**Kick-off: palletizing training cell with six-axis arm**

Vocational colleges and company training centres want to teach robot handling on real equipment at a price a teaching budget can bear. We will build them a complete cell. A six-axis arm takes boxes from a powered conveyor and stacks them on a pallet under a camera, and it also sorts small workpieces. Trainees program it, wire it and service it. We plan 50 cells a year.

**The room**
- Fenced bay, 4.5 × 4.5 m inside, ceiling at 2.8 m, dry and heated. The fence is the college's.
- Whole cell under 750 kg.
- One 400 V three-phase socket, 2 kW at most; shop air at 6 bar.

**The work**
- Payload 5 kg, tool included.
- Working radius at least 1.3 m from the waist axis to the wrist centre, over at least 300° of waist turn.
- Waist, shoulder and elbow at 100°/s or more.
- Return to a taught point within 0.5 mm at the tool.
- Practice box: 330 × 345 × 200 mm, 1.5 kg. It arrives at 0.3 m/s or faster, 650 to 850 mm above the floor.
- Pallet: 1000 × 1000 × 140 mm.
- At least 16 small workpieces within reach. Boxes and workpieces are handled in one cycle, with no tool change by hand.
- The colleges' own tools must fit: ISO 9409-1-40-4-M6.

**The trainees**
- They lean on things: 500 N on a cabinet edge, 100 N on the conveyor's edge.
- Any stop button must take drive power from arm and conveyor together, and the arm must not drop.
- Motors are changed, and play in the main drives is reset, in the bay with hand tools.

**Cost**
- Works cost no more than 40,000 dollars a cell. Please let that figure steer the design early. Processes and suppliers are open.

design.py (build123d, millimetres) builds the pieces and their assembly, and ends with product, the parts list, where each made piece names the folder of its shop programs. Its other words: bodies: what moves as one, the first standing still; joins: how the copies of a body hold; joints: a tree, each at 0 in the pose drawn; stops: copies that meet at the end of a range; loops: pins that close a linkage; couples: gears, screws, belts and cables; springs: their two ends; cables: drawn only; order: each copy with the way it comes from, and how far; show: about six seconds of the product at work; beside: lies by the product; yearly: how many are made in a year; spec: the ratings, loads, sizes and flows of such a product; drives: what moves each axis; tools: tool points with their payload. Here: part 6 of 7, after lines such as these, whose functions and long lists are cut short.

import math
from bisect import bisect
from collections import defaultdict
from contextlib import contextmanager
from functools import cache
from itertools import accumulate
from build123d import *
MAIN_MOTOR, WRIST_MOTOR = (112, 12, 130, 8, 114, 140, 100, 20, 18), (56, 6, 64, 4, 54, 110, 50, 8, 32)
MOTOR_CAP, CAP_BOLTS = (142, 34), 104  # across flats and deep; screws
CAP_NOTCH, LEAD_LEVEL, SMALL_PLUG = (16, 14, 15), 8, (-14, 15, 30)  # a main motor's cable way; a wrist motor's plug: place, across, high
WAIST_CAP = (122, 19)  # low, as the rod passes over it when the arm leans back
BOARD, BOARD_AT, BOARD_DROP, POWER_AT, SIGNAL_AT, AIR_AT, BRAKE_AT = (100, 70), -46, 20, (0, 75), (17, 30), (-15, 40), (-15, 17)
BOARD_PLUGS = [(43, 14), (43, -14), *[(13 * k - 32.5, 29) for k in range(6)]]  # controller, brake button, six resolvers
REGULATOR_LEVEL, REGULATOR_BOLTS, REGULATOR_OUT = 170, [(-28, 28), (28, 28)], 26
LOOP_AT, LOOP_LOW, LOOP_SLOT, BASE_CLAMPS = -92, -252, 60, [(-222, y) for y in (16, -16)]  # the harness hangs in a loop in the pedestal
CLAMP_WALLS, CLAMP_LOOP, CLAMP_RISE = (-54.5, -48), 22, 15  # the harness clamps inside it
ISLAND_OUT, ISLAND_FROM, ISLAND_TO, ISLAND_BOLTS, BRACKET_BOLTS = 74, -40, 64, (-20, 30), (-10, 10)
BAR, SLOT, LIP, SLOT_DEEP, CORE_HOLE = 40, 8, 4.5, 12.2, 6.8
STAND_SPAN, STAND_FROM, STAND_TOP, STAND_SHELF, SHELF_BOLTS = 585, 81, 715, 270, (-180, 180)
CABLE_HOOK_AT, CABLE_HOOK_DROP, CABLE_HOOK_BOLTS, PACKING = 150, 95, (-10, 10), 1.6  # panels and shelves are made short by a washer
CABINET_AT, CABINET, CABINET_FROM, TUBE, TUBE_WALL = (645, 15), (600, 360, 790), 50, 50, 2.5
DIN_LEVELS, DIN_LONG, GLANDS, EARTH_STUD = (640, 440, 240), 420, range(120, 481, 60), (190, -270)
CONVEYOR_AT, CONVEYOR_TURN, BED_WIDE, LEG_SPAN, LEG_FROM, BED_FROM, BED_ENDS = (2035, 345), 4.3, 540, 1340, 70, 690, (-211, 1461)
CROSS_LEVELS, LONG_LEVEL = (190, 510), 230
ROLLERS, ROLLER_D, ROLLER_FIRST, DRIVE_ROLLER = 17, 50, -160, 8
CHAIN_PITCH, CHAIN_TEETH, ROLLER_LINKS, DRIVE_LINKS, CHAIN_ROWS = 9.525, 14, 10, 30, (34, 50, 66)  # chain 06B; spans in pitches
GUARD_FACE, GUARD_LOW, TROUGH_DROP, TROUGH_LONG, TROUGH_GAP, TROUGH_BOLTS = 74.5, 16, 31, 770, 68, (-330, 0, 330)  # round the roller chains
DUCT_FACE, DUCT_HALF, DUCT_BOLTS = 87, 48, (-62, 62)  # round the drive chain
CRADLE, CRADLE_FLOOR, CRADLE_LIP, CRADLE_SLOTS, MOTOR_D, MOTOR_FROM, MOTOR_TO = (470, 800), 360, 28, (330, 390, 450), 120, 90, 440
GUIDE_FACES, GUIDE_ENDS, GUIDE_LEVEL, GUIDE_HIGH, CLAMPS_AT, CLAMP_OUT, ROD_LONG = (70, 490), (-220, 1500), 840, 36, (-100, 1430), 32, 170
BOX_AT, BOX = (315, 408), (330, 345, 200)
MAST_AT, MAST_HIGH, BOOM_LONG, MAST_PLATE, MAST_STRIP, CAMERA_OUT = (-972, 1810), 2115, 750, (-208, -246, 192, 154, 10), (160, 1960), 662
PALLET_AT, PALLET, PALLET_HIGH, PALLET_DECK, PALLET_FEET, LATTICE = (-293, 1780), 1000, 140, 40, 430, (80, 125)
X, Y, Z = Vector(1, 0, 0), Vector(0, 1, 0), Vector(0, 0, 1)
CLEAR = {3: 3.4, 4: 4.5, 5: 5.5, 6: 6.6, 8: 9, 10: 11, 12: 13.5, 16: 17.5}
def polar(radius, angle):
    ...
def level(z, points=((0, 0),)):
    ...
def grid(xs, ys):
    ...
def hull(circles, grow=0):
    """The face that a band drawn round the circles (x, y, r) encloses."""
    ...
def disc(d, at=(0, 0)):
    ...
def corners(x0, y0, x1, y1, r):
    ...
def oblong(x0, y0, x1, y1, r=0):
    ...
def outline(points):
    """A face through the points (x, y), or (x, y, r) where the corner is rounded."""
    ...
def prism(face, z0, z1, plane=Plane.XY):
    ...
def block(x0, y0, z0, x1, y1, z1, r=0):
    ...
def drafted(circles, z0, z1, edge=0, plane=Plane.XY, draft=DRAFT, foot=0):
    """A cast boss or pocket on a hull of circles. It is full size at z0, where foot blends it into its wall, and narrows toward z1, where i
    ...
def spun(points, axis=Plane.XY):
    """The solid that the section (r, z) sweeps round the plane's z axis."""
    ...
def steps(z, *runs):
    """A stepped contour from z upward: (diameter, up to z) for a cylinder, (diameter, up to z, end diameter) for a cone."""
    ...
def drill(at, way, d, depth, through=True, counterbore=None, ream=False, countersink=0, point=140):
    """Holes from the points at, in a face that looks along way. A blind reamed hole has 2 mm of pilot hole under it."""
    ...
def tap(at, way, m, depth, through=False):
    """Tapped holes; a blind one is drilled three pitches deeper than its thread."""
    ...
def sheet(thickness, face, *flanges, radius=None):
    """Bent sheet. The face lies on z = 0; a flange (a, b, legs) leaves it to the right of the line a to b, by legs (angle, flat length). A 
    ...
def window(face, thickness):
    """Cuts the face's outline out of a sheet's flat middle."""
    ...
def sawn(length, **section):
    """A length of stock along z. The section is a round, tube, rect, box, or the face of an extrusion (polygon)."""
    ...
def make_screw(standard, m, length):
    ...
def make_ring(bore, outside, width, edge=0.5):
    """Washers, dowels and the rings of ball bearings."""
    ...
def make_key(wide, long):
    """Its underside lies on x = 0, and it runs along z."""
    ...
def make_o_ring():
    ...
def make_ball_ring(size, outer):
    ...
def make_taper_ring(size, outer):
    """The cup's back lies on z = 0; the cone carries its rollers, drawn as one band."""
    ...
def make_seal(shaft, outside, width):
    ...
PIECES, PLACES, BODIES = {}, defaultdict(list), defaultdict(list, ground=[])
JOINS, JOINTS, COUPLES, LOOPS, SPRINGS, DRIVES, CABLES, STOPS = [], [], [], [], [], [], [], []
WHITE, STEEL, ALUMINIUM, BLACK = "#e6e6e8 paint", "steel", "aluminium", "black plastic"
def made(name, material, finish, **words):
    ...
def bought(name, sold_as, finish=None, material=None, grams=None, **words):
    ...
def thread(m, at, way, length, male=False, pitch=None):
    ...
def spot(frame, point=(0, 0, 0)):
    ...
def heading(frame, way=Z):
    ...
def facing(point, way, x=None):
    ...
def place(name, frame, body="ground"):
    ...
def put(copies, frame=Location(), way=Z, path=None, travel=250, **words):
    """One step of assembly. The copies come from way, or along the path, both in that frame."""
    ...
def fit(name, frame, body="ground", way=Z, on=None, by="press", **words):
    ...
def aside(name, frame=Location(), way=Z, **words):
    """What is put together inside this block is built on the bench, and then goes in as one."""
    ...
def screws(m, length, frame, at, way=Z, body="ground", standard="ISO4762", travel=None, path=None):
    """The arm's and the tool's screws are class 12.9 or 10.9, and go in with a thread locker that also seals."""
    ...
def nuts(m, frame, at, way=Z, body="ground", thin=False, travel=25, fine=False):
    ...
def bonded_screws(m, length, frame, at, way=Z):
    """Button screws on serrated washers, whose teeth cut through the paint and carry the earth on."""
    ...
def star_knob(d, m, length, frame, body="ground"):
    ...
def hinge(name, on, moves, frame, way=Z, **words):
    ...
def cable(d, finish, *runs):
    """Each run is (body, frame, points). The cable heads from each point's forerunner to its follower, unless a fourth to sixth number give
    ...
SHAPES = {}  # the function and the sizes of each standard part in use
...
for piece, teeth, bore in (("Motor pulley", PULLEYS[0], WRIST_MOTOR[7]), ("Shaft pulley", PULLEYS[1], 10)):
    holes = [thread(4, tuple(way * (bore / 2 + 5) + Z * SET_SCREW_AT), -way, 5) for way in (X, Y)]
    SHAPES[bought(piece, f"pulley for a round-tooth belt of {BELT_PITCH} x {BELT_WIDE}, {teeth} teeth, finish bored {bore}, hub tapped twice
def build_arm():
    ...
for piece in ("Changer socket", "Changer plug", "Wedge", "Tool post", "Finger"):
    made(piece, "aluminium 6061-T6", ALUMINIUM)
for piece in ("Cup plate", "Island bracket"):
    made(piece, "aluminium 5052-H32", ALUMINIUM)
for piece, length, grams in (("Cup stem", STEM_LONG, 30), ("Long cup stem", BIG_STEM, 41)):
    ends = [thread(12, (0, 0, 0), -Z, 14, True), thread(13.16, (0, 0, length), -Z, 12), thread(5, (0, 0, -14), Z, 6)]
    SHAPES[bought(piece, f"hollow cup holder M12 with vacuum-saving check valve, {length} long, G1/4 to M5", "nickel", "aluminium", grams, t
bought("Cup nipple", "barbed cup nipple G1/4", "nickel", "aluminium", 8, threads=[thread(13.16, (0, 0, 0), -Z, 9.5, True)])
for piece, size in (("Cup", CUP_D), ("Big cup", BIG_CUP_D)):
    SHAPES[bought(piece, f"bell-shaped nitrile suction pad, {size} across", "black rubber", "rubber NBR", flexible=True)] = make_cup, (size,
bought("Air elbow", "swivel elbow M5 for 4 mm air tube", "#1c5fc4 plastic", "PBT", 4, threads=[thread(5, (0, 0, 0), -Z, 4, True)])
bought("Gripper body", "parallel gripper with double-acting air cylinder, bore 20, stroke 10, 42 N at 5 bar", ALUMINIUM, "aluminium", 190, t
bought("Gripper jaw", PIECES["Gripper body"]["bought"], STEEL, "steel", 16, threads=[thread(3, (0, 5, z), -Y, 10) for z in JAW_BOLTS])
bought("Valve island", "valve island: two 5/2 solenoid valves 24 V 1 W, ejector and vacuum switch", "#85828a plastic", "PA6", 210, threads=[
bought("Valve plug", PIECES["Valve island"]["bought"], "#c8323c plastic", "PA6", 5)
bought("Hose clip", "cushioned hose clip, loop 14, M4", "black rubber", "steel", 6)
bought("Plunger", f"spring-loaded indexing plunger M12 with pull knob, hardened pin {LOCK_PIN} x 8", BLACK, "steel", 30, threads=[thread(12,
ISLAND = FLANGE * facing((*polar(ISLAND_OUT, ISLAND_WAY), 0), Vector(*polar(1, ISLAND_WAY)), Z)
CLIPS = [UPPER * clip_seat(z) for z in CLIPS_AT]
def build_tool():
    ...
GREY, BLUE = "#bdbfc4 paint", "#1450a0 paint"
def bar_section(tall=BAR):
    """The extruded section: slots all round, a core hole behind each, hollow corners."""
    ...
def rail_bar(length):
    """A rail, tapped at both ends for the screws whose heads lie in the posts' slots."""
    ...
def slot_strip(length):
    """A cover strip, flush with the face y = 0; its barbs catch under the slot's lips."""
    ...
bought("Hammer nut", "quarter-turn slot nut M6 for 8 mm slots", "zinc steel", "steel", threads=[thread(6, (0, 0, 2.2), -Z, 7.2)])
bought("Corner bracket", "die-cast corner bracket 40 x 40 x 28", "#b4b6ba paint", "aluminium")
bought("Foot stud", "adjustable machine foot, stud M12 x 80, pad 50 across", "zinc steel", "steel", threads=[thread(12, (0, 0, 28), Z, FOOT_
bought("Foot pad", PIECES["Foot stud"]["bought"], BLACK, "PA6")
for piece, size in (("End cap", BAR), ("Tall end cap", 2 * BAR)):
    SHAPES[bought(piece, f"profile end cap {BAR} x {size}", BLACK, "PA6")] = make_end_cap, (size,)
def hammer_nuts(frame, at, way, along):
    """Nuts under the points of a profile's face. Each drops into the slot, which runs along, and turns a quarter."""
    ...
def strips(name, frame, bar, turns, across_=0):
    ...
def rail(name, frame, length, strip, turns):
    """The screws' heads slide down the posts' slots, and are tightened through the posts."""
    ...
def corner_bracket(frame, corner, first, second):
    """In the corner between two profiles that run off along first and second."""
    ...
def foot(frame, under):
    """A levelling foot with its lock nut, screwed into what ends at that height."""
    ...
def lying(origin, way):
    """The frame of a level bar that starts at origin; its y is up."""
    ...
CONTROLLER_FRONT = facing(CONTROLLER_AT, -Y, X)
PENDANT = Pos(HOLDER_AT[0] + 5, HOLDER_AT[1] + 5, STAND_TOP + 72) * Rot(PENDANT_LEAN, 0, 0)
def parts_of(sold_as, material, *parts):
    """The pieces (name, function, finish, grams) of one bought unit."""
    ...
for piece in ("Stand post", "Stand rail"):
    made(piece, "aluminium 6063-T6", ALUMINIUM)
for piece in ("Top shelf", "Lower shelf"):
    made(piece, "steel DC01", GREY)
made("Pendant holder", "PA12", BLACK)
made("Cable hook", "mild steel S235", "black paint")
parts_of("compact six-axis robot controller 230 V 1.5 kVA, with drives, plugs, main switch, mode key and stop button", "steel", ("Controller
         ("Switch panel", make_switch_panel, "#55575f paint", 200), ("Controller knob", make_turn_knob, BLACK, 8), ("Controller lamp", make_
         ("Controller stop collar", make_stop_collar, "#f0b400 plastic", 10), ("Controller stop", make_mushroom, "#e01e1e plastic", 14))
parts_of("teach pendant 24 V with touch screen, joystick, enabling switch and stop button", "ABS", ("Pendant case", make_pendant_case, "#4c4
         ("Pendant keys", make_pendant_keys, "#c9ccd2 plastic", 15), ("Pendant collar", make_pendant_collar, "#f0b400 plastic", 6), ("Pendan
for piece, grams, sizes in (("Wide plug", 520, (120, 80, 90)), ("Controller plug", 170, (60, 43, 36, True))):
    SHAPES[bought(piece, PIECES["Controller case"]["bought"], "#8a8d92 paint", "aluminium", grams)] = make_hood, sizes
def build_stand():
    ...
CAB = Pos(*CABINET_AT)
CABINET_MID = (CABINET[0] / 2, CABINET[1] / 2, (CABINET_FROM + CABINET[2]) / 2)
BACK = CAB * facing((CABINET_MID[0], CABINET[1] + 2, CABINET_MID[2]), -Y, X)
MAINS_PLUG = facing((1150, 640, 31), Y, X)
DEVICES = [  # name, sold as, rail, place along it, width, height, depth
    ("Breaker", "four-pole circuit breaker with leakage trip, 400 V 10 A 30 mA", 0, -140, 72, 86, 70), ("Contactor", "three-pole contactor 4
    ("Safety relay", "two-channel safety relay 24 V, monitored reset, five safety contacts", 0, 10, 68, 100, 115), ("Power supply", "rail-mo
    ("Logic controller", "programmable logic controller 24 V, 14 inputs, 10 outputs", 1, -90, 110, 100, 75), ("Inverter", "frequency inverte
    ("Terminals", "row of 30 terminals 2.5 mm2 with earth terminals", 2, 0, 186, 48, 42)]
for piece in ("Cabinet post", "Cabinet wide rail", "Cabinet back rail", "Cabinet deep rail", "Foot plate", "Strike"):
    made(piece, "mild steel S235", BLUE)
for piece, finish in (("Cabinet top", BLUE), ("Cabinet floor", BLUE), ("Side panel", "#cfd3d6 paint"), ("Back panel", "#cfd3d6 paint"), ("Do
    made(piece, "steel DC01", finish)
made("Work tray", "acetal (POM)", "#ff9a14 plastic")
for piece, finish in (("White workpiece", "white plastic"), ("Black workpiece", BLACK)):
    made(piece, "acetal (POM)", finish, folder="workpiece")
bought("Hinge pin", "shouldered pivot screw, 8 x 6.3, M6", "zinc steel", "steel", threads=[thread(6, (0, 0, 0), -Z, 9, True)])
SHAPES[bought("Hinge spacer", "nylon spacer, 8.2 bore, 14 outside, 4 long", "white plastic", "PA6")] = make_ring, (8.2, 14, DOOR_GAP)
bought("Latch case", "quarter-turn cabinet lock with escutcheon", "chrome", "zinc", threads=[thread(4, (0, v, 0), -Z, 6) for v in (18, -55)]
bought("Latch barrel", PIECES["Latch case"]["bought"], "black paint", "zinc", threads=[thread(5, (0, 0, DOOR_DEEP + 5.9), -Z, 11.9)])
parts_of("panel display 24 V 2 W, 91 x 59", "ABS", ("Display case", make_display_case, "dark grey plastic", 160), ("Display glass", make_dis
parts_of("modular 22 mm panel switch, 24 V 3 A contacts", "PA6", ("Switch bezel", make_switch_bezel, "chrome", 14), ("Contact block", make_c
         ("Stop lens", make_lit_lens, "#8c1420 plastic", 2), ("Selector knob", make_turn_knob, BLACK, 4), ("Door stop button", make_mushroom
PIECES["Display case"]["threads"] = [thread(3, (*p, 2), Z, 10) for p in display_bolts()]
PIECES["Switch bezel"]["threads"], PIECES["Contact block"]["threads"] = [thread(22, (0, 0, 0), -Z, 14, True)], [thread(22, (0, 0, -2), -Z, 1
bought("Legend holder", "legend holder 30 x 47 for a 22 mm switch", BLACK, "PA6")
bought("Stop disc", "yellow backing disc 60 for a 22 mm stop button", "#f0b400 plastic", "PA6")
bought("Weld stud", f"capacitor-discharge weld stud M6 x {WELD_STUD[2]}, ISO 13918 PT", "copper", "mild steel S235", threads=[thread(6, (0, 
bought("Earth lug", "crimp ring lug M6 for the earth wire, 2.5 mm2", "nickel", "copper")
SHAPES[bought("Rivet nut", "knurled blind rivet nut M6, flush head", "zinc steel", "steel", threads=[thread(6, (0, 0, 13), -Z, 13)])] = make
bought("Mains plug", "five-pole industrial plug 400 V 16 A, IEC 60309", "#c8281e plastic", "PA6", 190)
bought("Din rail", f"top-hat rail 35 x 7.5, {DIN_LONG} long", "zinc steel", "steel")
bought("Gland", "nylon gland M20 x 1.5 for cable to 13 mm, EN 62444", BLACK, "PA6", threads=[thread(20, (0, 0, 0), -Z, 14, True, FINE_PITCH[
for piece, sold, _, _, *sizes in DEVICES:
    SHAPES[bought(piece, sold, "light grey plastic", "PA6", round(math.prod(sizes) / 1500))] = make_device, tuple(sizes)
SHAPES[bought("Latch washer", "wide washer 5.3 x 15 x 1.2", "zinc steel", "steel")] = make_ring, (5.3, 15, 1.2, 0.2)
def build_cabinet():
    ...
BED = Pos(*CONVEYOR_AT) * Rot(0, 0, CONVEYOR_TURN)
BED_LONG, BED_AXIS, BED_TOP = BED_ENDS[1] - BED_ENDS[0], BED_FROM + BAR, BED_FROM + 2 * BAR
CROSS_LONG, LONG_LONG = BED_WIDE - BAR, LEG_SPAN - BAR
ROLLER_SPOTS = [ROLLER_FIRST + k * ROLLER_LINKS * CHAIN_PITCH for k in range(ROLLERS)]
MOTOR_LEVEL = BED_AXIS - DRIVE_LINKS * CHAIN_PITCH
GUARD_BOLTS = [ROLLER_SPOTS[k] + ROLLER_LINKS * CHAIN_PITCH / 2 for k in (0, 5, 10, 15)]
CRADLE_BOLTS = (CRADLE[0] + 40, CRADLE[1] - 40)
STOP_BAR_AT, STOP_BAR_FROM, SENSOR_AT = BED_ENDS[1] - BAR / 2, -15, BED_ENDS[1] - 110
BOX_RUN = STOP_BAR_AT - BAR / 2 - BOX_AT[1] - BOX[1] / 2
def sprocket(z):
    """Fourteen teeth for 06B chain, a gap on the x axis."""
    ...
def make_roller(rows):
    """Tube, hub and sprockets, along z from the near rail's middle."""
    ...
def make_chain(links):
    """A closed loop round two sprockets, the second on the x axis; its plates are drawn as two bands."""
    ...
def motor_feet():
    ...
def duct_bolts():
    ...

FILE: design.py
def make_chain_duct():
    """A hat section on the cradle's wall that shuts the drive chain in. The motor's shaft is the origin, and y points down."""
    top, bottom, deep = MOTOR_LEVEL - BED_FROM - 8, MOTOR_LEVEL - CRADLE_FLOOR - 7, DUCT_FACE - BAR / 2 - 3
    side = [(90, deep - 6), (-90, 18)]
    with BuildPart() as duct:
        sheet(1.5, oblong(-DUCT_HALF, top, DUCT_HALF, bottom), ((DUCT_HALF, top), (DUCT_HALF, bottom), side), ((-DUCT_HALF, bottom), (-DUCT_HALF, top), side))
        window(disc(50), 1.5)
        drill([(y - ROLLER_SPOTS[DRIVE_ROLLER], MOTOR_LEVEL - z, deep) for y, z in duct_bolts()], Z, CLEAR[5], 1.5)
    return duct.part


def make_cradle():
    """A lip stiffens each open edge of its floor and walls."""
    x0, x1, (y0, y1), high = BAR / 2 + 6, BED_WIDE - BAR / 2 - 6, CRADLE, BED_FROM - CRADLE_FLOOR - 12
    wall, lip = [(90, high), (-90, 34)], [(90, CRADLE_LIP - 6)]
    lips = [(a, b, lip, leg) for leg in (1, 3) for a, b in (((CRADLE_LIP - 4, 0), (high - 6, 0)), ((high - 6, y1 - y0), (CRADLE_LIP - 4, y1 - y0)))]
    with BuildPart() as cradle:
        sheet(3, oblong(x0, y0, x1, y1), ((x0, y1), (x0, y0), wall), ((x1, y0), (x1, y1), wall), ((x0, y0), (x1, y0), lip), ((x1, y1), (x0, y1), lip), *lips)
        for x in CRADLE_SLOTS:
            window(hull([(x, y, 4.5) for y in (y0 + 50, y1 - 50)]), 3)
        drill(level(3, motor_feet()), Z, CLEAR[8], 3)
        drill([(BAR / 2, y, z - CRADLE_FLOOR) for y, z in duct_bolts()], -X, CLEAR[5], 3)
        drill(level(BED_FROM - CRADLE_FLOOR, grid((0, BED_WIDE), CRADLE_BOLTS)), Z, CLEAR[6], 3)
    return cradle.part


def make_gear_motor():
    """Along z, as the rollers; y is up."""
    r, floor = MOTOR_D / 2, CRADLE_FLOOR + 3 - MOTOR_LEVEL
    with BuildPart() as motor:
        add([block(-r, -r, MOTOR_FROM, r, r, MOTOR_FROM + 110, 14), block(-68, floor, MOTOR_FROM, 68, floor + 14, MOTOR_FROM + 140), block(-40, floor + 14, MOTOR_FROM, 40, -r, MOTOR_FROM + 110)])
        add(spun([(0, MOTOR_FROM + 110), *steps(MOTOR_FROM + 110, (MOTOR_D - 14, MOTOR_TO - 80), (MOTOR_D + 4, MOTOR_TO - 16), (MOTOR_D + 4, MOTOR_TO, MOTOR_D - 24)), (0, MOTOR_TO)]))
        add([Rot(0, 0, a) * block(r - 9, -1.5, MOTOR_FROM + 145, r + 1, 1.5, MOTOR_TO - 80) for a in range(0, 360, 18)])
        add([prism(disc(15.05), MOTOR_FROM, MOTOR_FROM + 40), *[prism(disc(8, (y - ROLLER_SPOTS[DRIVE_ROLLER], x)), -floor - 14, -floor, SIDEWAYS) for x, y in motor_feet()]], mode=Mode.SUBTRACT)
    return motor.part


def make_gear_motor_shaft():
    with BuildPart() as shaft:
        add(spun([(0, CHAIN_ROWS[2] - 5), *steps(CHAIN_ROWS[2] - 5, (15, MOTOR_FROM + 39.9)), (0, MOTOR_FROM + 39.9)]))
        add(block(5, -2.5, CHAIN_ROWS[2] - 2, 9.5, 2.5, MOTOR_FROM - 4))  # its key
    return shaft.part


def make_motor_sprocket():
    with BuildPart() as wheel:
        add([sprocket(CHAIN_ROWS[2]), prism(disc(30), CHAIN_ROWS[2], CHAIN_ROWS[2] + 20)])
        add([prism(disc(14.98), 0, MOTOR_FROM), block(0, -2.5, 0, 9.8, 2.5, MOTOR_FROM)], mode=Mode.SUBTRACT)
    return wheel.part


def make_guide_clamp():
    """It lies on the rail's outer face, x = 0; x points outward, z is the height."""
    with BuildPart() as clamp:
        add(prism(outline([(0, BED_FROM - 8), (14, BED_FROM - 8, 3), (CLAMP_OUT + 16, BED_TOP - 10, 20), (CLAMP_OUT + 16, GUIDE_LEVEL + 18, 5), (CLAMP_OUT - 16, GUIDE_LEVEL + 18, 5), (CLAMP_OUT - 16, BED_TOP + 20, 8), (0, BED_TOP + 4)]), -21, 21, SIDEWAYS))
        add([prism(disc(12.1, (0, GUIDE_LEVEL)), 0, 60, CROSSWAYS), prism(disc(8, (CLAMP_OUT, 0)), GUIDE_LEVEL, GUIDE_LEVEL + 18)], mode=Mode.SUBTRACT)
        add([spun([(0, 0), *steps(0, (CLEAR[6], 10), (16, 60)), (0, 60)], Plane((0, 0, BED_AXIS + v), z_dir=X)) for v in (-BAR / 2, BAR / 2)], mode=Mode.SUBTRACT)
    return clamp.part


def make_guide_rod():
    with BuildPart() as rod:
        sawn(ROD_LONG, type="round", d=12)
        tap([(0, 0, 0)], -Z, 6, 16)
    return rod.part


def guide_bolts():
    return [y - GUIDE_ENDS[0] for y in CLAMPS_AT]


def make_guide_bar():
    with BuildPart() as bar:
        sawn(GUIDE_ENDS[1] - GUIDE_ENDS[0], type="rect", w=6, h=20)
        drill([(3, 0, z) for z in guide_bolts()], X, CLEAR[6], 6)
    return bar.part


def make_guide_strip():
    """Its face lies toward +x. It slides on over the bar, and the screws' heads keep it from creeping."""
    half = [(3.1, 10.1), (-3.1, 10.1), (-3.1, 7), (-6, 7), (-6, GUIDE_HIGH / 2, 2), (13, GUIDE_HIGH / 2, 3)]
    with BuildPart() as strip:
        sawn(GUIDE_ENDS[1] - GUIDE_ENDS[0], type="polygon", face=outline([(x, -y, *r) for x, y, *r in half] + half[::-1]))
        drill([(13, 0, z) for z in guide_bolts()], X, 10.7, 10)
    return strip.part


def make_box_sensor():
    with BuildPart() as sensor:
        add([block(-16, -10, 0, 16, 10, 3, 2), block(-20, 10, 0, 12, 22, 32, 2), prism(disc(9, (16, 22)), -21, -20, CROSSWAYS)])
        add(prism(disc(CLEAR[6]), 0, 3), mode=Mode.SUBTRACT)
    return sensor.part


def make_box():
    with BuildPart() as box:
        add(block(-BOX[0] / 2, -BOX[1] / 2, 0, BOX[0] / 2, BOX[1] / 2, BOX[2]))
        fillet(box.edges(), 3)
        add(block(-1, -BOX[1] / 2, BOX[2] - 1, 1, BOX[1] / 2, BOX[2]), mode=Mode.SUBTRACT)  # where the flaps of its top meet
    return box.part


for piece in ("Conveyor leg", "Cross brace", "Long brace", "Side rail", "Stop bar", "Guide bar"):
    made(piece, "aluminium 6063-T6", ALUMINIUM)
for piece in ("Stand strip", "Post strip", "Leg strip", "Cross strip", "Long strip", "Bed strip", "Bed end strip", "Mast strip", "Boom strip"):
    made(piece, "PVC", "#e6c81e plastic")
for piece in ("Chain guard", "Chain trough", "Chain duct"):
    made(piece, "steel DC01", GREY)
made("Cradle", "mild steel S235", GREY)
made("Guide rod", "stainless steel 304", STEEL)
made("Guide strip", "HDPE", "#22b478 plastic")
for piece, rows, grams in (("Roller", 2, 1050), ("Drive roller", 3, 1100)):
    SHAPES[bought(piece, "conveyor roller 50 x 500 with ball bearings and 06B sprockets", "zinc steel", "steel", grams)] = make_roller, (rows,)
bought("Roller axle", PIECES["Roller"]["bought"], "zinc steel", "steel", threads=[thread(8, (0, 0, BAR / 2), Z, 20), thread(8, (0, 0, BED_WIDE - BAR / 2), -Z, 20)])
for piece, links in (("Chain loop", ROLLER_LINKS), ("Drive chain", DRIVE_LINKS)):
    SHAPES[bought(piece, f"3/8 inch chain, {2 * links + CHAIN_TEETH} links with the connecting link", "dark steel", "steel", round(3.9 * (2 * links + CHAIN_TEETH)))] = make_chain, (links,)
bought("Gear motor", "three-phase gear motor 230 V 120 W, 150 rpm, 6 N m, foot mounted", "black paint", "aluminium", 6500, threads=[thread(8, (y - ROLLER_SPOTS[DRIVE_ROLLER], CRADLE_FLOOR + 3 - MOTOR_LEVEL, x), Y, 14) for x, y in motor_feet()])
bought("Gear motor shaft", PIECES["Gear motor"]["bought"], STEEL, "steel")
bought("Motor sprocket", "keyed 3/8 inch chain wheel, 14 teeth, bore 15", STEEL, "steel")
bought("Guide clamp", "side guide bracket for 12 mm rod", BLACK, "PA6", 190, threads=[thread(8, (CLAMP_OUT, 0, GUIDE_LEVEL + 18), -Z, 12)])
bought("Box sensor", "diffuse photoelectric sensor 24 V with foot", "grey plastic", "ABS", 30)
bought("Box", "practice box 330 x 345 x 200, 1.5 kg", "#1a2f8c plastic", "PP", 1500)

def build_conveyor():
    legs, sides = grid((0, BED_WIDE), (0, LEG_SPAN)), ((0, -X), (BED_WIDE, X))
    with aside("conveyor", travel=1100):
        posts = [fit("Conveyor leg", BED * Pos(*p, LEG_FROM)) for p in legs]
        for y, z in sorted(grid((0, LEG_SPAN), CROSS_LEVELS), key=lambda p: p[1]):
            rail("Cross brace", BED * lying((BAR / 2, y, z), X), CROSS_LONG, "Cross strip", (90, -90))
        for x, _ in sides:
            rail("Long brace", BED * lying((x, BAR / 2, LONG_LEVEL), Y), LONG_LONG, "Long strip", (90, -90))
        rails = [fit("Side rail", BED * lying((x, BED_ENDS[0], BED_AXIS), Y)) for x, _ in sides]
        for x, y in legs:
            across_, along = X * math.copysign(1, 1 - x), Y * math.copysign(1, 1 - y)
            for way in (Y, -Y):
                corner_bracket(BED, Vector(x, y, BED_FROM) + way * BAR / 2, way, -Z)
            corner_bracket(BED, Vector(x, y, CROSS_LEVELS[1] - BAR / 2) + across_ * BAR / 2, across_, -Z)
            corner_bracket(BED, Vector(x, y, LONG_LEVEL + BAR / 2) + along * BAR / 2, along, Z)
            foot(BED * Pos(x, y), LEG_FROM)
        for middle in (ROLLER_SPOTS[DRIVE_ROLLER] + s * (TROUGH_GAP + TROUGH_LONG) / 2 for s in (-1, 1)):
            bolts = [Vector(BAR / 2, middle + y, BED_AXIS - BAR / 2) for y in TROUGH_BOLTS]
            hammer_nuts(BED, bolts, X, Y)
            fit("Chain trough", BED * Pos(0, middle, BED_AXIS - TROUGH_DROP), way=X, travel=60)
            screws(6, 12, BED, [p + X * 1.5 for p in bolts], X, standard="ISO7380")
        rollers = []
        for k, y in enumerate(ROLLER_SPOTS):
            at = BED * lying((0, y, BED_AXIS), X)
            rollers.append(place("Drive roller" if k == DRIVE_ROLLER else "Roller", at * Rot(0, 0, 90), f"roller {k + 1}"))
            put([rollers[-1], place("Roller axle", at)], travel=100)
            hinge(f"roller {k + 1}", "ground", f"roller {k + 1}", at * Pos(0, 0, 50), -Z)
        for x, out in sides:
            screws(8, 55, BED, [Vector(x, y, BED_AXIS) + out * BAR / 2 for y in ROLLER_SPOTS], out, standard="ISO7380")
        hammer_nuts(BED, level(BED_FROM, grid((0, BED_WIDE), CRADLE_BOLTS)), -Z, Y)
        shaft_at = BED * lying((0, ROLLER_SPOTS[DRIVE_ROLLER], MOTOR_LEVEL), X)
        with aside("conveyor drive", BED, path=[(0, 0, -20), (700, 0, 0)]):
            fit("Cradle", BED * Pos(0, 0, CRADLE_FLOOR))
            fit("Chain duct", BED * facing((DUCT_FACE, ROLLER_SPOTS[DRIVE_ROLLER], MOTOR_LEVEL), -X, Y), way=-Z, travel=60)
            screws(5, 10, BED, [(BAR / 2, *p) for p in duct_bolts()], -X, standard="ISO7380")
            nuts(5, BED, [(BAR / 2 + 4.5, *p) for p in duct_bolts()], X)
            with aside("gear motor", BED, path=[(32, 0, 0), (0, 0, 40), (0, 400, 0)]):
                motor, shaft = put([place("Gear motor", shaft_at), place("Gear motor shaft", shaft_at, "conveyor")])
                wheel = fit("Motor sprocket", shaft_at, "conveyor", -Z, on=shaft, travel=40)
            bonded_screws(8, 16, BED, level(CRADLE_FLOOR, motor_feet()), -Z)
        for x, _ in sides:
            bonded_screws(6, 14, BED, level(BED_FROM - 3, grid([x], CRADLE_BOLTS)), -Z)  # the cradle slides in the slots to take up the chain
        hinge("conveyor", "ground", "conveyor", shaft_at * Pos(0, 0, MOTOR_FROM + 20), -Z)
        DRIVES.append({"joint": "conveyor", "by": [motor, shaft], "rated": 6, "peak": 12, "speed": 900})
        chain = put(place("Drive chain", shaft_at * Pos(0, 0, CHAIN_ROWS[2]) * Rot(0, 0, 90)), in_place="wound")
        COUPLES.append({"follows": f"roller {DRIVE_ROLLER + 1}", "drive": "conveyor", "between": [rollers[DRIVE_ROLLER], wheel], "belt": chain})
        for k in [*range(DRIVE_ROLLER, ROLLERS - 1), *range(DRIVE_ROLLER - 1, -1, -1)]:
            chain = put(place("Chain loop", BED * lying((CHAIN_ROWS[k % 2], ROLLER_SPOTS[k], BED_AXIS), X)), in_place="wound")
            led, leader = (k + 1, k) if k >= DRIVE_ROLLER else (k, k + 1)
            COUPLES.append({"follows": f"roller {led + 1}", "drive": f"roller {leader + 1}", "between": [rollers[led], rollers[leader]], "belt": chain})
        hammer_nuts(BED, level(BED_TOP, grid([0], [*GUARD_BOLTS, STOP_BAR_AT]) + grid([BED_WIDE], (STOP_BAR_AT, SENSOR_AT))), Z, Y)
        fit("Chain guard", BED * facing((GUARD_FACE, 0, BED_AXIS), X, Y), way=Y, travel=80)
        screws(6, 12, BED, level(BED_TOP + 1.5, grid([0], GUARD_BOLTS)), standard="ISO7380")
        at = BED * lying((STOP_BAR_FROM, STOP_BAR_AT, BED_TOP + BAR / 2), X)
        bar = fit("Stop bar", at, way=Y)
        strips("Cross strip", at * Pos(0, 0, BAR / 2 - STOP_BAR_FROM), bar, [90])
        fit("End cap", at * Rot(180, 0, 0), on=bar, travel=20)
        screws(6, 50, BED, level(BED_TOP + BAR, grid((0, BED_WIDE), [STOP_BAR_AT])), standard="ISO7380")
        fit("Box sensor", BED * Pos(BED_WIDE, SENSOR_AT, BED_TOP), travel=50)
        screws(6, 12, BED, [(BED_WIDE, SENSOR_AT, BED_TOP + 3)], standard="ISO7380")
        for (x, out), bar, face in zip(sides, rails, GUIDE_FACES):
            for y, way in zip(BED_ENDS, (-Y, Y)):
                fit("Tall end cap", BED * lying((x, y, BED_AXIS), way), on=bar, travel=20)
            for (name, y), v in grid((("Bed end strip", BED_ENDS[0]), ("Bed strip", CLAMPS_AT[0] + 22)), (-BAR / 2, BAR / 2)):
                strips(name, BED * lying((x, y, BED_AXIS), Y), bar, [90 * out.X], v)
            clamps = [BED * facing(Vector(x, y, 0) + out * BAR / 2, Z, out) for y in CLAMPS_AT]
            for at in clamps:
                hammer_nuts(at, [(0, 0, BED_AXIS + v) for v in (-BAR / 2, BAR / 2)], X, Y)
                fit("Guide clamp", at, way=X, travel=40)
                screws(6, 20, at, [(10, 0, BED_AXIS + v) for v in (-BAR / 2, BAR / 2)], X, travel=60)
            guide = BED * facing(Vector(face, GUIDE_ENDS[0], GUIDE_LEVEL) + out * 13, Y, -out)
            with aside(f"guide {bar}", guide, X):
                fit("Guide bar", guide)
                fit("Guide strip", guide, travel=GUIDE_ENDS[1] - GUIDE_ENDS[0])
                for z in guide_bolts():
                    fit("Guide rod", guide * facing((-3, 0, z), -X), travel=30)
                screws(6, 20, guide, [(3, 0, z) for z in guide_bolts()], X, standard="ISO7380")
            for at in clamps:
                star_knob(40, 8, 25, at * Pos(CLAMP_OUT, 0, GUIDE_LEVEL + 31))
    for (x, y), post in zip(legs, posts):
        strips("Leg strip", BED * Pos(x, y, LEG_FROM), post, (-90 if x else 90, 0 if y else 180))
    box = fit("Box", BED * Pos(*BOX_AT, BED_AXIS + ROLLER_D / 2), "box")
    JOINTS.append({"name": "box", "type": "slide", "on": "ground", "moves": "box", "at": spot(BED, (*BOX_AT, BED_AXIS + ROLLER_D / 2)), "axis": heading(BED, Y), "range": [0, BOX_RUN], "lifts_off": True, "comes_out": True})
    COUPLES.append({"follows": "box", "drive": "roller 7", "between": [box, rollers[6]], "friction": True})
    STOPS.append({"joint": "box", "at": BOX_RUN, "between": [box, "Stop bar-1"]})


# ======================================================================== camera mast and pallet
MAST = Pos(*MAST_AT)
BOOM_LEVEL = MAST_HIGH - BAR / 2
MAST_BOLTS, GUSSET_BOLTS = (70, 130), [(42, BOOM_LEVEL), (0, BOOM_LEVEL - 112)]
CAMERA_BOLTS = [(-22, -42), (22, -42)]


def make_mast_plate():
    with BuildPart() as plate:
        sheet(MAST_PLATE[4], oblong(*MAST_PLATE[:4], 15))
        tap(level(MAST_PLATE[4], grid((-10, 10), (-60, 60))), Z, 6, MAST_PLATE[4], through=True)
        drill(level(MAST_PLATE[4], grid((MAST_PLATE[0] + 30, MAST_PLATE[2] - 30), (MAST_PLATE[1] + 30, MAST_PLATE[3] - 30))), Z, CLEAR[10], MAST_PLATE[4])  # for floor anchors
        drill([(0, 0, 0)], -Z, CLEAR[8], MAST_PLATE[4], countersink=18.92)  # a screw draws the post down on the plate
    return plate.part


def make_mast_bracket():
    """Its foot lies on z = 0; the post's axis is the origin."""
    root = BAR / 2 + 8
    with BuildPart() as bracket:
        sheet(4, outline([(root, -BAR / 2), (75, -BAR / 2, 6), (75, BAR / 2, 6), (root, BAR / 2)]), ((root, BAR / 2), (root, -BAR / 2), [(90, 137)]))
        drill(level(4, grid([60], (-10, 10))), Z, CLEAR[6], 4)
        drill([(BAR / 2 + 4, 0, z) for z in MAST_BOLTS], X, CLEAR[6], 4)
    return bracket.part


def make_mast_post():
    return rail_bar(MAST_HIGH - BAR - MAST_PLATE[4])


def make_boom():
    with BuildPart() as boom:
        sawn(BOOM_LONG, **bar_section())
        drill([(0, BAR / 2, BAR / 2)], Y, 7, BAR)
    return boom.part


def make_mast_strip():
    return slot_strip(MAST_STRIP[1] - MAST_STRIP[0])


def make_boom_strip():
    return slot_strip(440)


def make_gusset():
    with BuildPart() as gusset:
        sheet(3, outline([(-BAR / 2, BOOM_LEVEL - 130), (BAR / 2, BOOM_LEVEL - 130), (112, BOOM_LEVEL - BAR / 2), (112, MAST_HIGH), (-BAR / 2, MAST_HIGH)]))
        drill(level(3, GUSSET_BOLTS), Z, CLEAR[6], 3)
    return gusset.part


def make_camera_plate():
    with BuildPart() as plate:
        sheet(3, outline([(-60, 18, 4), (-60, -18, 4), (-32, -18), (-32, -52, 4), (32, -52, 4), (32, -18), (60, -18, 4), (60, 18, 4)]))
        drill(level(3, [(-48, 0), (48, 0)]), Z, CLEAR[6], 3)
        drill(level(3, CAMERA_BOLTS), Z, CLEAR[4], 3)
    return plate.part


def make_camera():
    """Its back lies on z = 0; it looks along -y."""
    down = Plane((0, 0, 21), z_dir=Y)
    with BuildPart() as camera:
        add(block(-36, -62, 0, 36, 17, 42, 4))
        add([prism(disc(14, (x, 0)), 17, high, Plane((0, 0, 21), X, Y)) for x, high in ((4, 62), (-20, 40))])
        add([prism(disc(32), -62, -56, down), *[prism(disc(4, p), 0, 8) for p in CAMERA_BOLTS]], mode=Mode.SUBTRACT)
    return camera.part


def make_camera_lens():
    return make_ring(0, 32, 8, 1)


def make_pallet():
    """A one-piece moulding: a deck of triangular cells, and nine hollow feet."""
    half, (a, b), feet = PALLET / 2, LATTICE, grid(*[(-PALLET_FEET, 0, PALLET_FEET)] * 2)
    cells = []
    for side, i, j, tip_ in [(s, i, j, t) for s in (-1, 1) for i in range(11) for j in range(-7, 8) for t in (-1, 1) if (i + j) % 2]:
        x, y = 55 + i * a / 2, j * b / 2
        cell = [(side * (x + 3 * tip_), y - b / 2 + 14), (side * (x + 3 * tip_), y + b / 2 - 14), (side * (x + tip_ * (a / 2 - 6)), y)]
        if all(55 < abs(u) < half - 35 and abs(v) < half - 12 and all(abs(u - p) > 56 or abs(v - q) > 66 for p, q in feet) for u, v in cell):
            cells.append(outline(cell).outer_wire())
    cups = [[(x + u, y + v, r) for u, v, r in corners(-52, -60, 52, 60, 36)] for x, y in feet]
    with BuildPart() as pallet:
        add(prism(Face(oblong(-half, -half, half, half, 15).outer_wire(), cells), PALLET_HIGH - PALLET_DECK, PALLET_HIGH))
        add([drafted(cup, PALLET_HIGH - 1, 0, 6, draft=6) for cup in cups], clean=False)
        add([drafted([(x, y, r - 4) for x, y, r in cup], PALLET_HIGH, 5, 4, draft=6) for cup in cups], clean=False, mode=Mode.SUBTRACT)
    return pallet.part


for piece, material, finish in (("Mast plate", "mild steel S235", GREY), ("Mast bracket", "mild steel S235", GREY), ("Mast post", "aluminium 6063-T6", ALUMINIUM), ("Boom", "aluminium 6063-T6", ALUMINIUM),
                                ("Gusset", "aluminium 5052-H32", ALUMINIUM), ("Camera plate", "aluminium 5052-H32", ALUMINIUM)):
    made(piece, material, finish)
parts_of("smart camera 24 V 5 W with lens and Ethernet", "aluminium", ("Camera", make_camera, "black paint", 260), ("Camera lens", make_camera_lens, "clear", 15))
PIECES["Camera"]["threads"] = [*[thread(4, (*p, 0), Z, 8) for p in CAMERA_BOLTS], thread(32, (0, -62, 21), Y, 6, pitch=0.75)]
PIECES["Camera lens"]["threads"] = [thread(32, (0, 0, 0), Z, 6, True, 0.75)]
bought("Pallet", "nine-foot plastic pallet 1000 x 1000 x 140", "#2a9be8 plastic", "HDPE", 6000)


def build_mast():
    floor, front = MAST_PLATE[4], MAST * facing((0, -BAR / 2, 0), -Y, X)
    with aside("mast", travel=300):
        fit("Mast plate", MAST)
        post = fit("Mast post", MAST * Pos(0, 0, floor))
        screws(8, 25, MAST, [(0, 0, 0.5)], -Z, standard="ISO10642")
        for turn in (90, -90):
            at = MAST * Pos(0, 0, floor) * Rot(0, 0, turn)
            hammer_nuts(at, [(BAR / 2, 0, z) for z in MAST_BOLTS], X, Z)
            fit("Mast bracket", at, way=X, travel=40)
            screws(6, 14, at, [(BAR / 2 + 4, 0, z) for z in MAST_BOLTS], X, standard="ISO7380")
            screws(6, 12, at, level(4, grid([60], (-10, 10))), standard="ISO7380")
        screws(8, 20, MAST, [(0, 0, MAST_HIGH - BAR + LIP)], standard="ISO7380")
        at = MAST * lying((-BAR / 2, 0, BOOM_LEVEL), X)
        boom = fit("Boom", at, travel=80)
        strips("Boom strip", at * Pos(0, 0, 180), boom, [90])
        for p, along in zip(level(0, GUSSET_BOLTS), (X, Y)):
            hammer_nuts(front, [p], Z, along)
        fit("Gusset", front, travel=30)
        screws(6, 12, front, level(3, GUSSET_BOLTS), standard="ISO7380")
        at = front * Pos(CAMERA_OUT, BOOM_LEVEL, 0)
        hammer_nuts(at, level(0, [(-48, 0), (48, 0)]), Z, X)
        with aside("camera", at):
            fit("Camera plate", at)
            put([place("Camera", at * Pos(0, 0, 3)), place("Camera lens", at * facing((0, -56, 24), -Y))], at)
            screws(4, 8, at, level(0, CAMERA_BOLTS), -Z)
        screws(6, 12, at, level(3, [(-48, 0), (48, 0)]), standard="ISO7380")
    strips("Mast strip", MAST * Pos(0, 0, MAST_STRIP[0]), post, [180])
    fit("Pallet", Pos(*PALLET_AT))


# ======================================================================== cables
RUBBER, GREY_SHEATH, HOSE = "black rubber", "#a9adb5 plastic", "#1c5fc4 plastic"
HOSES = [(5, [(-36, 65, 78), (-1, 62, 23)]), (-5, [(0, 42, 76), (55, -4, 22)]), (10, [(-43, 68, 78), (11, 65, 92)]), (0, [(-14, 50, 85), (35, 11, 69)]),
         (15, [(-40, 78, 82), (-8, 114, 88)]), (-15, [(-51, -2, 88), (-36, -45, 96)]), (-10, [(-45, -15, 85)])]  # port and way of each air elbow's hose
WORLD, PLATE = Location(), BASE * SLOPE
IN_CLAMP = [(7.8, 270), (5.9, 0), (5.9, 180), (8.3, 90), (5.9, 90), (6.9, 180), (6.9, 0), (6.9, 270)]  # where each line lies in its clamp in the base


def up_the_column(k, socket):
    """From the back of a socket through a clamp, down into the pedestal in a hanging loop, and up the waist's bore to the harness guide; each cable has its own place on a ring.
    Over 1 m is free between clamp and guide, so the waist's 170 degrees twist it by 160 a metre, and the loop gives up the length that this takes."""
    (x, y), (u, v), clamp = polar(16, 45 * k + 22.5), polar(*IN_CLAMP[k]), BASE_CLAMPS[k // 4]
    over, under = 46 - x, x - LOOP_AT / 2
    loop = [(LOOP_AT - 46, y, over - 2, 1, 0, 0), (LOOP_AT - x, y, -2, 0, 0, -1), (LOOP_AT - x, y, LOOP_LOW, 0, 0, -1), (LOOP_AT / 2, y, LOOP_LOW - under, 1, 0, 0), (x, y, LOOP_LOW, 0, 0, 1), (x, y, 130, 0, 0, 1)]
    return [("ground", PLATE, [(*socket, 0, 0, -1)]), ("ground", BASE, [*[(clamp[0] + along, clamp[1] + u, CLAMP_RISE + v, 1, 0, 0) for along in (-6, 6)], *loop]), ("turntable", TURN, [(x, y, 262, 0, 0, 1)])]


def up_the_arm(k):
    """Past the shoulder's axis and through the lower arm's two clamps, to its window; each line has its place in their loops."""
    x, y = polar(7, 72 * k)
    clamps = [("lower arm", LOWER * at, [(u, x, CLAMP_RISE + y, 1, 0, 0) for u in (-8, 8)]) for at in ARM_CLAMPS]
    return [("turntable", TURN, [(62 + x, y - 32, 350)]), ("lower arm", LOWER, [(10 + x, y - 36, -20), (46 + x, y - 34, 110)]), *clamps, ("lower arm", LOWER, [(58 + x, y - 22, 490), (92 + 0.4 * x, y - 12, 516 - x)])]


def into_cap(k):
    at, (wide, _) = (PLACES["Motor cap"][k - 1], MOTOR_CAP) if k else (PLACES["Waist motor cap"][0], WAIST_CAP)
    return "turntable", at, [(x, 0, LEAD_LEVEL, 1, 0, 0) for x in (-wide / 2 - 6, -32)]


def into_plug(body, k):
    x, _, high = SMALL_PLUG
    return body, PLACES["Wrist motor plug"][k], [(x, 0, WRIST_MOTOR[5] + high + z, 0, 0, -1) for z in (8, 0)]


def spiral(x, y, z, turns):
    """A length that is wound as a spring, 44 across, along z. It pays out 125 mm a turn."""
    return [(x + u * 22, y + v * 22, z + 3.25 * k, -v, u, 0.094) for k in range(4 * turns + 1) for u, v in [polar(1, 90 * k)]]


def coil(x, pitch, turns, wide, high, layer):
    """Spare length on the stand's hook, that far above its arm. It starts and ends at the bottom."""
    return [(x - pitch * k / 6, CABLE_HOOK_AT + u * wide, STAND_TOP - BAR - CABLE_HOOK_DROP + layer + (v - 1) * high) for k in range(6 * turns + 1) for u, v in [polar(1, 60 * k - 90)]]


def terminal(name, k, side):
    """The run into the k-th terminal of a unit in the cabinet, above (1) or below (-1)."""
    _, _, _, _, wide, high, deep = next(device for device in DEVICES if device[0] == name)
    x, y = 6 + 12 * k - wide / 2, side * 0.41 * high
    return "ground", PLACES[name][0], [(x, y + side * 12, 150), (x, y, 0.7 * deep + 12, 0, 0, -1), (x, y, 0.7 * deep - 4, 0, 0, -1)]


def back_from(run):
    body, frame, points = run
    return body, frame, [(*p[:3], *(-c for c in p[3:])) for p in points[::-1]]


def into_cabinet(gland, d, k, unit="Terminals"):
    """From the floor behind the cabinet, up through a gland, to the terminals."""
    x, y = GLANDS[gland], CABINET_MID[1]
    return ("ground", CAB, [(x, CABINET[1] + 60, d / 2), (x, y + 42, d / 2, 0, -1, 0), (x, y, 42, 0, 0, 1), (x, y, 90, 0, 0, 1)]), terminal(unit, k, -1)

def wire_arm():
    power = lambda k: (POWER_AT[0] + 20 * (k % 3 - 1), POWER_AT[1] + 12 * (k // 3 - 0.5), -9)
    cable(10, RUBBER, *up_the_column(2, power(3)), ("turntable", TURN, [(-50, 50, 305), (-125, 110, 300), (-210, 140, 300), (-256, 112, 338)]), into_cap(0))
    for k, place_, s in ((1, 4, -1), (2, 1, 1)):
        cable(10, RUBBER, *up_the_column(place_, power(3 * (k - 1) + 1)), ("turntable", TURN, [(-25, 50 * s, 305), (-55, 130 * s, 305), (-72, 240 * s, 312), (-72, 305 * s, 318)]), into_cap(k))
    cable(8, RUBBER, *up_the_column(5, power(0)), *up_the_arm(4), ("upper arm", UPPER, [(-62, -200, 100), (-100, -125, 134), (-90, -50, 143)]), into_plug("upper arm", 0))
    for k, s, place_ in ((1, 1, 6), (2, -1, 7)):
        clamp = ("upper arm", UPPER * LEAD_CLAMP_SEAT, [(u, 5 * s, CLAMP_RISE, -1, 0, 0) for u in (8, -8)])
        cable(8, RUBBER, *up_the_column(place_, power(3.5 + 1.5 * s)), *up_the_arm(4 - k), ("upper arm", UPPER, [(-72, -205, 86 + 5 * s), (-126, -130, 75 + 5 * s), (-134 + 5 * s, -82, 10)]), clamp,
              ("upper arm", UPPER, [(-140, -62 - 20 * s, -215), (-105, -30 - 36 * s, -340), (-45, -5 - 36 * s, -378)]), into_plug("forearm", k))
    for k, (d, finish, place_, socket, side, end) in enumerate(((6, HOSE, 0, (*AIR_AT, -13), 3, (ISLAND_FROM + 10, 0, 5)), (5, RUBBER, 3, (*SIGNAL_AT, -13), -3, (ISLAND_FROM - 14, 12.5, 22)))):
        clips = [("forearm", clip, [(u, 14 + side, 9, 1, 0, 0) for u in (-8, 8)]) for clip in CLIPS]
        cable(d, finish, *up_the_column(place_, socket), *up_the_arm(k), ("upper arm", UPPER, [(30, -190, 120 + 2 * side), (98, -135, 185 + 2 * side), *spiral(92, -50, 226 + side, 3)]), ("forearm", UPPER, [(102, -10 - side, 305)]), *clips,
              ("forearm", WRIST, [(84, -24 - side, -68 + side), *spiral(88, 6, -60 + side, 6), (70, 68, 10 + side), (0, 92, -4 + side), (-50, 76 - side, -8)]), ("flange", ISLAND, [(*end, 1, 0, 0)]))
    cable(3, RUBBER, ("flange", ISLAND, [(ISLAND_FROM - 14, 12.5, 22, -1, 0, 0), (ISLAND_FROM - 27, 0, 24, 0, -1, 0), (ISLAND_FROM - 14, -12.5, 22, 1, 0, 0)]))
    side = spot(SLOPE, (*AIR_AT, 0))[1]
    cable(6, HOSE, ("ground", REGULATOR, [(40, 0, REGULATOR_OUT, 1, 0, 0), (95, 5, 100)]), ("ground", BASE, [(-380, -40, -70), (-480, side, 40), (-462, side, 150)]), ("ground", PLATE, [(*AIR_AT, 40, 0, 0, -1), (*AIR_AT, 19, 0, 0, -1)]))
    board = PLACES["Measurement board"][0]
    for socket, plug in zip(((*SIGNAL_AT, -13), (*BRAKE_AT, -13), *map(power, (2, 5, 1, 4, 0, 3))), BOARD_PLUGS):
        middle = (Vector(*socket) + Vector(spot(PLATE.inverse() * board, (*plug, 0)))) / 2
        cable(3, RUBBER, ("ground", PLATE, [(*socket, 0, 0, -1), (middle.X, middle.Y, -48)]), ("ground", board, [(*plug, 1.6, 0, 0, -1)]))
    for elbow, (port, way) in zip(PLACES["Air elbow"], HOSES):
        cable(4, HOSE, ("flange", ISLAND, [(ISLAND_TO, port, 5, 1, 0, 0)]), ("flange", FLANGE, way), ("flange", elbow, [(17, 0, 9, -1, 0, 0)]))


def wire_cell():
    front = lambda *points: ("ground", CONTROLLER_FRONT, points)
    floor = lambda d, *points: ("ground", WORLD, [p if len(p) > 2 else (*p, d / 2) for p in points])
    to_arm = lambda d, x: [(x - 75, 480, 110), (x - 70, 720), (x + 130, 1100), (x + 300, 1240), (x + 350, 1345, 17 + d / 2), (x + 375, 1480, 15 + d / 2), (x + 400, 2060, 15 + d / 2), (x + 550, 2310, 90), (x + 670, 2370, 350), (720 - x, 2250, 540)]
    cable(16, GREY_SHEATH, front((60, 128, 72, 0, -1, 0)), floor(16, (138, -42, 305), (178, -58, 150), (135, -75, 30), (72, -30), (50, 80), (-25, 110, 60), *coil(-29, 17, 2, 190, 160, 9), *to_arm(16, 0)), ("ground", PLATE, [(*POWER_AT, 150, 0, 0, -1), (*POWER_AT, 114, 0, 0, -1)]))
    cable(12, GREY_SHEATH, front((45, 82, 77, 0, 0, 1)), floor(12, (104, -68, 300), (140, -70, 130), (92, -35, 30), (70, 95, 24), (-45, 120, 80), *coil(-32, 13, 2, 208, 178, 24), *to_arm(12, 30)), ("ground", PLATE, [(*SIGNAL_AT, 95, 0, 0, -1), (*SIGNAL_AT, 48, 0, 0, -1)]))
    cable(10, RUBBER, front((103, 82, 77, 0, 0, 1)), floor(10, (185, -60, 300), (260, -10, 195), (351, 40, 180), (412, 30, 90), (372, 50), (300, 140), (330, 380), (640, 480)), *into_cabinet(0, 10, 0))
    cable(6, RUBBER, front((74, 35, 25, 0, 0, 1)), floor(6, (140, -28, 290), (165, -30, 195), (240, 120, 70), (320, 400), (660, 510)), *into_cabinet(1, 6, 5))  # signals and both stop chains
    cable(8, "#e03c50 plastic", front((116, 278, 40, 0, 0, 1)), floor(8, (172, -60, 520), (90, -90, 440), (-30, -70, 385), *coil(-36, 9, 2, 222, 192, 35)[1:12], (-66, 170, 225), (-66, 400, 400), (-40, 402, 600), (-32, 380, 700), (-28, 270, 785), (-45, 165, 812)), ("ground", PENDANT, [(-50, 60, -24, 1, 0, 0)]))
    cable(12, RUBBER, ("ground", MAINS_PLUG, [(0, 0, 0, 0, 0, -1)]), floor(12, (1140, 530, 12)), *into_cabinet(6, 12, 13))
    camera = PLACES["Camera"][0]
    for d, finish, plug, side, path in ((6, RUBBER, (4, 62), -1, [(-850, 1680, 13), (-815, 1560, 13), (-800, 1400), (-740, 1262), (-608, 1250), (-410, 1262), (-226, 1211), (-60, 1132), (181, 1200), (420, 900), (860, 560)]),
                                        (6, "#2a78d2 plastic", (-20, 40), 1, [(-845, 1720, 13), (-800, 1560, 13), (-790, 1420), (-770, 1290), (-700, 1268), (-493, 1250), (-400, 1449), (-207, 1524), (-130, 1396), (-26, 1171, 10), (111, 1230, 12), (440, 920), (910, 570)])):
        down = [(CAMERA_OUT - 70, 20, MAST_HIGH + 16), (CAMERA_OUT - 160, 26, BOOM_LEVEL + 6 * side), (170, 26, BOOM_LEVEL + 6 * side), (40, 32, BOOM_LEVEL - 40 + 6 * side), (6 * side, 24, BOOM_LEVEL - 200, 0, 0, -1), (6 * side, 25, 1100, 0, 0, -1), (6 * side, 29, 960), (-30 + 4 * side, 34, 780), (-42 + 8 * side, -5, 380), (-24, -56 + 8 * side, 130)]
        cable(d, finish, ("ground", camera, [(*plug, 21, 0, 1, 0), (plug[0] - 22, plug[1] + 26, 4)]), ("ground", MAST, down), floor(d, *path), *(into_cabinet(2, d, 3) if side < 0 else into_cabinet(3, d, 6, "Logic controller")))
    bed = lambda *points: ("ground", BED, points)
    motor_at = ROLLER_SPOTS[DRIVE_ROLLER]
    cable(8, RUBBER, bed((MOTOR_FROM + 170, motor_at + MOTOR_D / 2, MOTOR_LEVEL, 0, 1, 0), (225, CRADLE[1] + 20, 425), (70, 1000, 150), (-60, 1000, 4)), floor(8, (1500, 1000), (1040, 720)), *into_cabinet(4, 8, 8))
    cable(6, RUBBER, bed((BED_WIDE + 12, SENSOR_AT + 16, BED_TOP + 10, 1, 0, 0), (BED_WIDE + 42, SENSOR_AT + 16, BED_TOP - 34), (BED_WIDE + 27, LEG_SPAN, BED_FROM - 60, 0, 0, -1), (BED_WIDE + 27, LEG_SPAN, 120, 0, 0, -1), (BED_WIDE + 10, LEG_SPAN - 110, 3), (-60, 1040, 3)), floor(6, (1500, 970), (1090, 720)), *into_cabinet(5, 6, 10))
    for a, b in ((("Terminals", 13, 1), ("Breaker", 0, -1)), (("Breaker", 1, 1), ("Contactor", 0, 1)), (("Breaker", 3, 1), ("Power supply", 0, 1)), (("Breaker", 2, 1), ("Terminals", 0, 1)), (("Contactor", 2, -1), ("Inverter", 0, 1)),
                 (("Power supply", 0, -1), ("Logic controller", 8, 1)), (("Power supply", 2, -1), ("Safety relay", 0, -1)), (("Safety relay", 0, 1), ("Contactor", 2, 1)), (("Logic controller", 8, -1), ("Inverter", 0, -1)),
                 (("Inverter", 3, -1), ("Terminals", 8, 1)), (("Logic controller", 2, -1), ("Terminals", 3, 1)), (("Logic controller", 5, -1), ("Terminals", 10, 1)), (("Logic controller", 0, -1), ("Terminals", 4, 1)),
                 (("Terminals", 5, 1), ("Safety relay", 1, -1)), (("Safety relay", 2, -1), ("Terminals", 6, 1)),  # the stop chain from the controller, and back to it
                 (("Safety relay", 3, -1), ("Inverter", 2, 1)), (("Contactor", 1, -1), ("Safety relay", 2, 1)), (("Safety relay", 4, -1), ("Logic controller", 7, 1))):  # torque off, mirror contact, state
        cable(4.5, "grey plastic", back_from(terminal(*a)), terminal(*b))
    cable(4, "green and yellow plastic", back_from(terminal("Terminals", 14, -1)), ("ground", BACK, [(EARTH_STUD[0] - 66, EARTH_STUD[1], 60), (EARTH_STUD[0] - 22, EARTH_STUD[1], 10.8, 1, 0, 0), (EARTH_STUD[0] - 12, EARTH_STUD[1], 10.8, 1, 0, 0)]))  # earth
    lug = lambda k, body: (body, PLACES["Earth lug"][k], [(x, 0, 2.9, -1, 0, 0) for x in (-12, -22)])
    cable(4, "green and yellow plastic", lug(0, "door"), ("door", CAB, [(485, 45, 170)]), ("ground", CAB, [(490, 105, 115), (440, 170, 150)]), terminal("Terminals", 12, -1))  # it hangs slack by the hinge
    for k, x, end in ((1, 70, 11), (2, CABINET[0] - 70, 14)):
        cable(4, "green and yellow plastic", lug(k, "ground"), ("ground", CAB, [(x, CABINET_MID[1] - 10, 250)]), terminal("Terminals", end, 1))
    on_the_door = [(at, (x, -14, -44)) for at in PLACES["Contact block"] for x in [5]] + [(PLACES["Display case"][0] * Rot(180, 0, 0), (30, 0, -32))]
    on_the_door.append((PLACES["Contact block"][0], (-5, -14, -44)))  # the green button's second contact resets the relay
    for k, (at, (x, y, z)) in enumerate(on_the_door):
        end = terminal("Safety relay", (k - 1) // 2, 1) if k in (4, 7) else terminal("Logic controller", k, 1)
        cable(4, "grey plastic", ("door", at, [(x, y, z, 0, 0, -1), (x + 20, y, z - 32)]), ("door", CAB, [(500, 70, 600 - 6 * k)]), ("ground", CAB, [(505, 150, 560 - 6 * k)]), end)


build_arm()
build_tool()
build_stand()
build_cabinet()
build_conveyor()
build_mast()
wire_arm()
wire_cell()


if __name__ == "__main__":
    assembly = Compound(children=[
        *copies("Floor plate", make_floor_plate()),  # Floor plate
        *copies("Pedestal tube", make_pedestal_tube()),  # Pedestal tube
        *copies("Pedestal top", make_pedestal_top()),  # Pedestal top
        *copies("Harness clamp", make_harness_clamp()),  # Harness clamp
        *copies("Filter regulator", make_filter_regulator()),  # Filter regulator
        *copies("Button screw M5x10", make_screw("ISO7380", 5, 10)),  # Button screw M5x10
        *copies("Waist case", make_waist_case()),  # Waist case
        *copies("Oil plug", make_oil_plug()),  # Oil plug
        *copies("O-ring", make_o_ring()),  # O-ring
        *copies("Eccentric ring", make_eccentric_ring()),  # Eccentric ring
        *copies("Setting lever", make_setting_lever()),  # Setting lever
        *copies("Wide washer M5", make_ring(5.3, 15, 1.2, 0.2)),  # Wide washer M5
        *copies("Cap screw M5x8", make_screw("ISO4762", 5, 8)),  # Cap screw M5x8
        *copies("Lip seal 90x110", make_seal(90, 110, 12)),  # Lip seal 90x110
        *copies("Bearing 30218 cup", make_taper_ring("30218", True)),  # Bearing 30218 cup
        *copies("Bearing 30218 cone", make_taper_ring("30218", False)),  # Bearing 30218 cone
        *copies("Bearing 6204 outer", make_ball_ring("6204", True)),  # Bearing 6204 outer
        *copies("Bearing 6204 inner", make_ball_ring("6204", False)),  # Bearing 6204 inner
        *copies("Waist column", make_waist_column()),  # Waist column
        *copies("Main wheel", make_main_wheel()),  # Main wheel
        *copies("Cap screw M10x20", make_screw("ISO4762", 10, 20)),  # Cap screw M10x20
        *copies("Layshaft", make_layshaft()),  # Layshaft
        *copies("Lay wheel", make_lay_wheel()),  # Lay wheel
        *copies("Shim 146x159", make_ring(146.1, 159, 0.5, 0)),  # Shim 146x159
        *copies("Dowel 6x16", make_ring(0, 6, 16)),  # Dowel 6x16
        *copies("Turntable", make_turntable()),  # Turntable
        *copies("Lip seal 20x35", make_seal(20, 35, 7)),  # Lip seal 20x35
        *copies("Cap screw M6x22", make_screw("ISO4762", 6, 22)),  # Cap screw M6x22
        *copies("Breather", make_breather()),  # Breather
        *copies("Main motor housing", make_motor_housing(MAIN_MOTOR)),  # Main motor housing
        *copies("Main motor stator", make_motor_stator(MAIN_MOTOR)),  # Main motor stator
        *copies("Main motor brake", make_motor_brake(MAIN_MOTOR)),  # Main motor brake
        *copies("Main motor resolver", make_motor_resolver(MAIN_MOTOR)),  # Main motor resolver
        *copies("Main motor bearing", make_motor_bearing(MAIN_MOTOR)),  # Main motor bearing
        *copies("Main motor plug", make_motor_plug(MAIN_MOTOR)),  # Main motor plug
        *copies("Main motor rotor", make_motor_rotor(MAIN_MOTOR)),  # Main motor rotor
        *copies("Motor pinion", make_motor_pinion()),  # Motor pinion
        *copies("Key 4x16", make_key(4, 16)),  # Key 4x16
        *copies("Cap screw M4x55", make_screw("ISO4762", 4, 55)),  # Cap screw M4x55
        *copies("Cap screw M8x25", make_screw("ISO4762", 8, 25)),  # Cap screw M8x25
        *copies("Waist motor cap", make_waist_motor_cap()),  # Waist motor cap
        *copies("Lead seal", make_lead_seal()),  # Lead seal
        *copies("Cap screw M4x25", make_screw("ISO4762", 4, 25)),  # Cap screw M4x25
        *copies("Harness guide", make_harness_guide()),  # Harness guide
        *copies("Cap screw M5x22", make_screw("ISO4762", 5, 22)),  # Cap screw M5x22
        *copies("Base", make_base()),  # Base
        *copies("Stop pin", make_ring(0, 16, 45)),  # Stop pin
        *copies("Buffer", make_ring(15.7, 30, 22, 1)),  # Buffer
        *copies("Cap screw M12x50", make_screw("ISO4762", 12, 50)),  # Cap screw M12x50
        *copies("Cap screw M16x55", make_screw("ISO4762", 16, 55)),  # Cap screw M16x55
        *copies("Connector plate", make_connector_plate()),  # Connector plate
        *copies("Standoff", make_standoff()),  # Standoff
        *copies("Button screw M3x8", make_screw("ISO7380", 3, 8)),  # Button screw M3x8
        *copies("Measurement board", make_measurement_board()),  # Measurement board
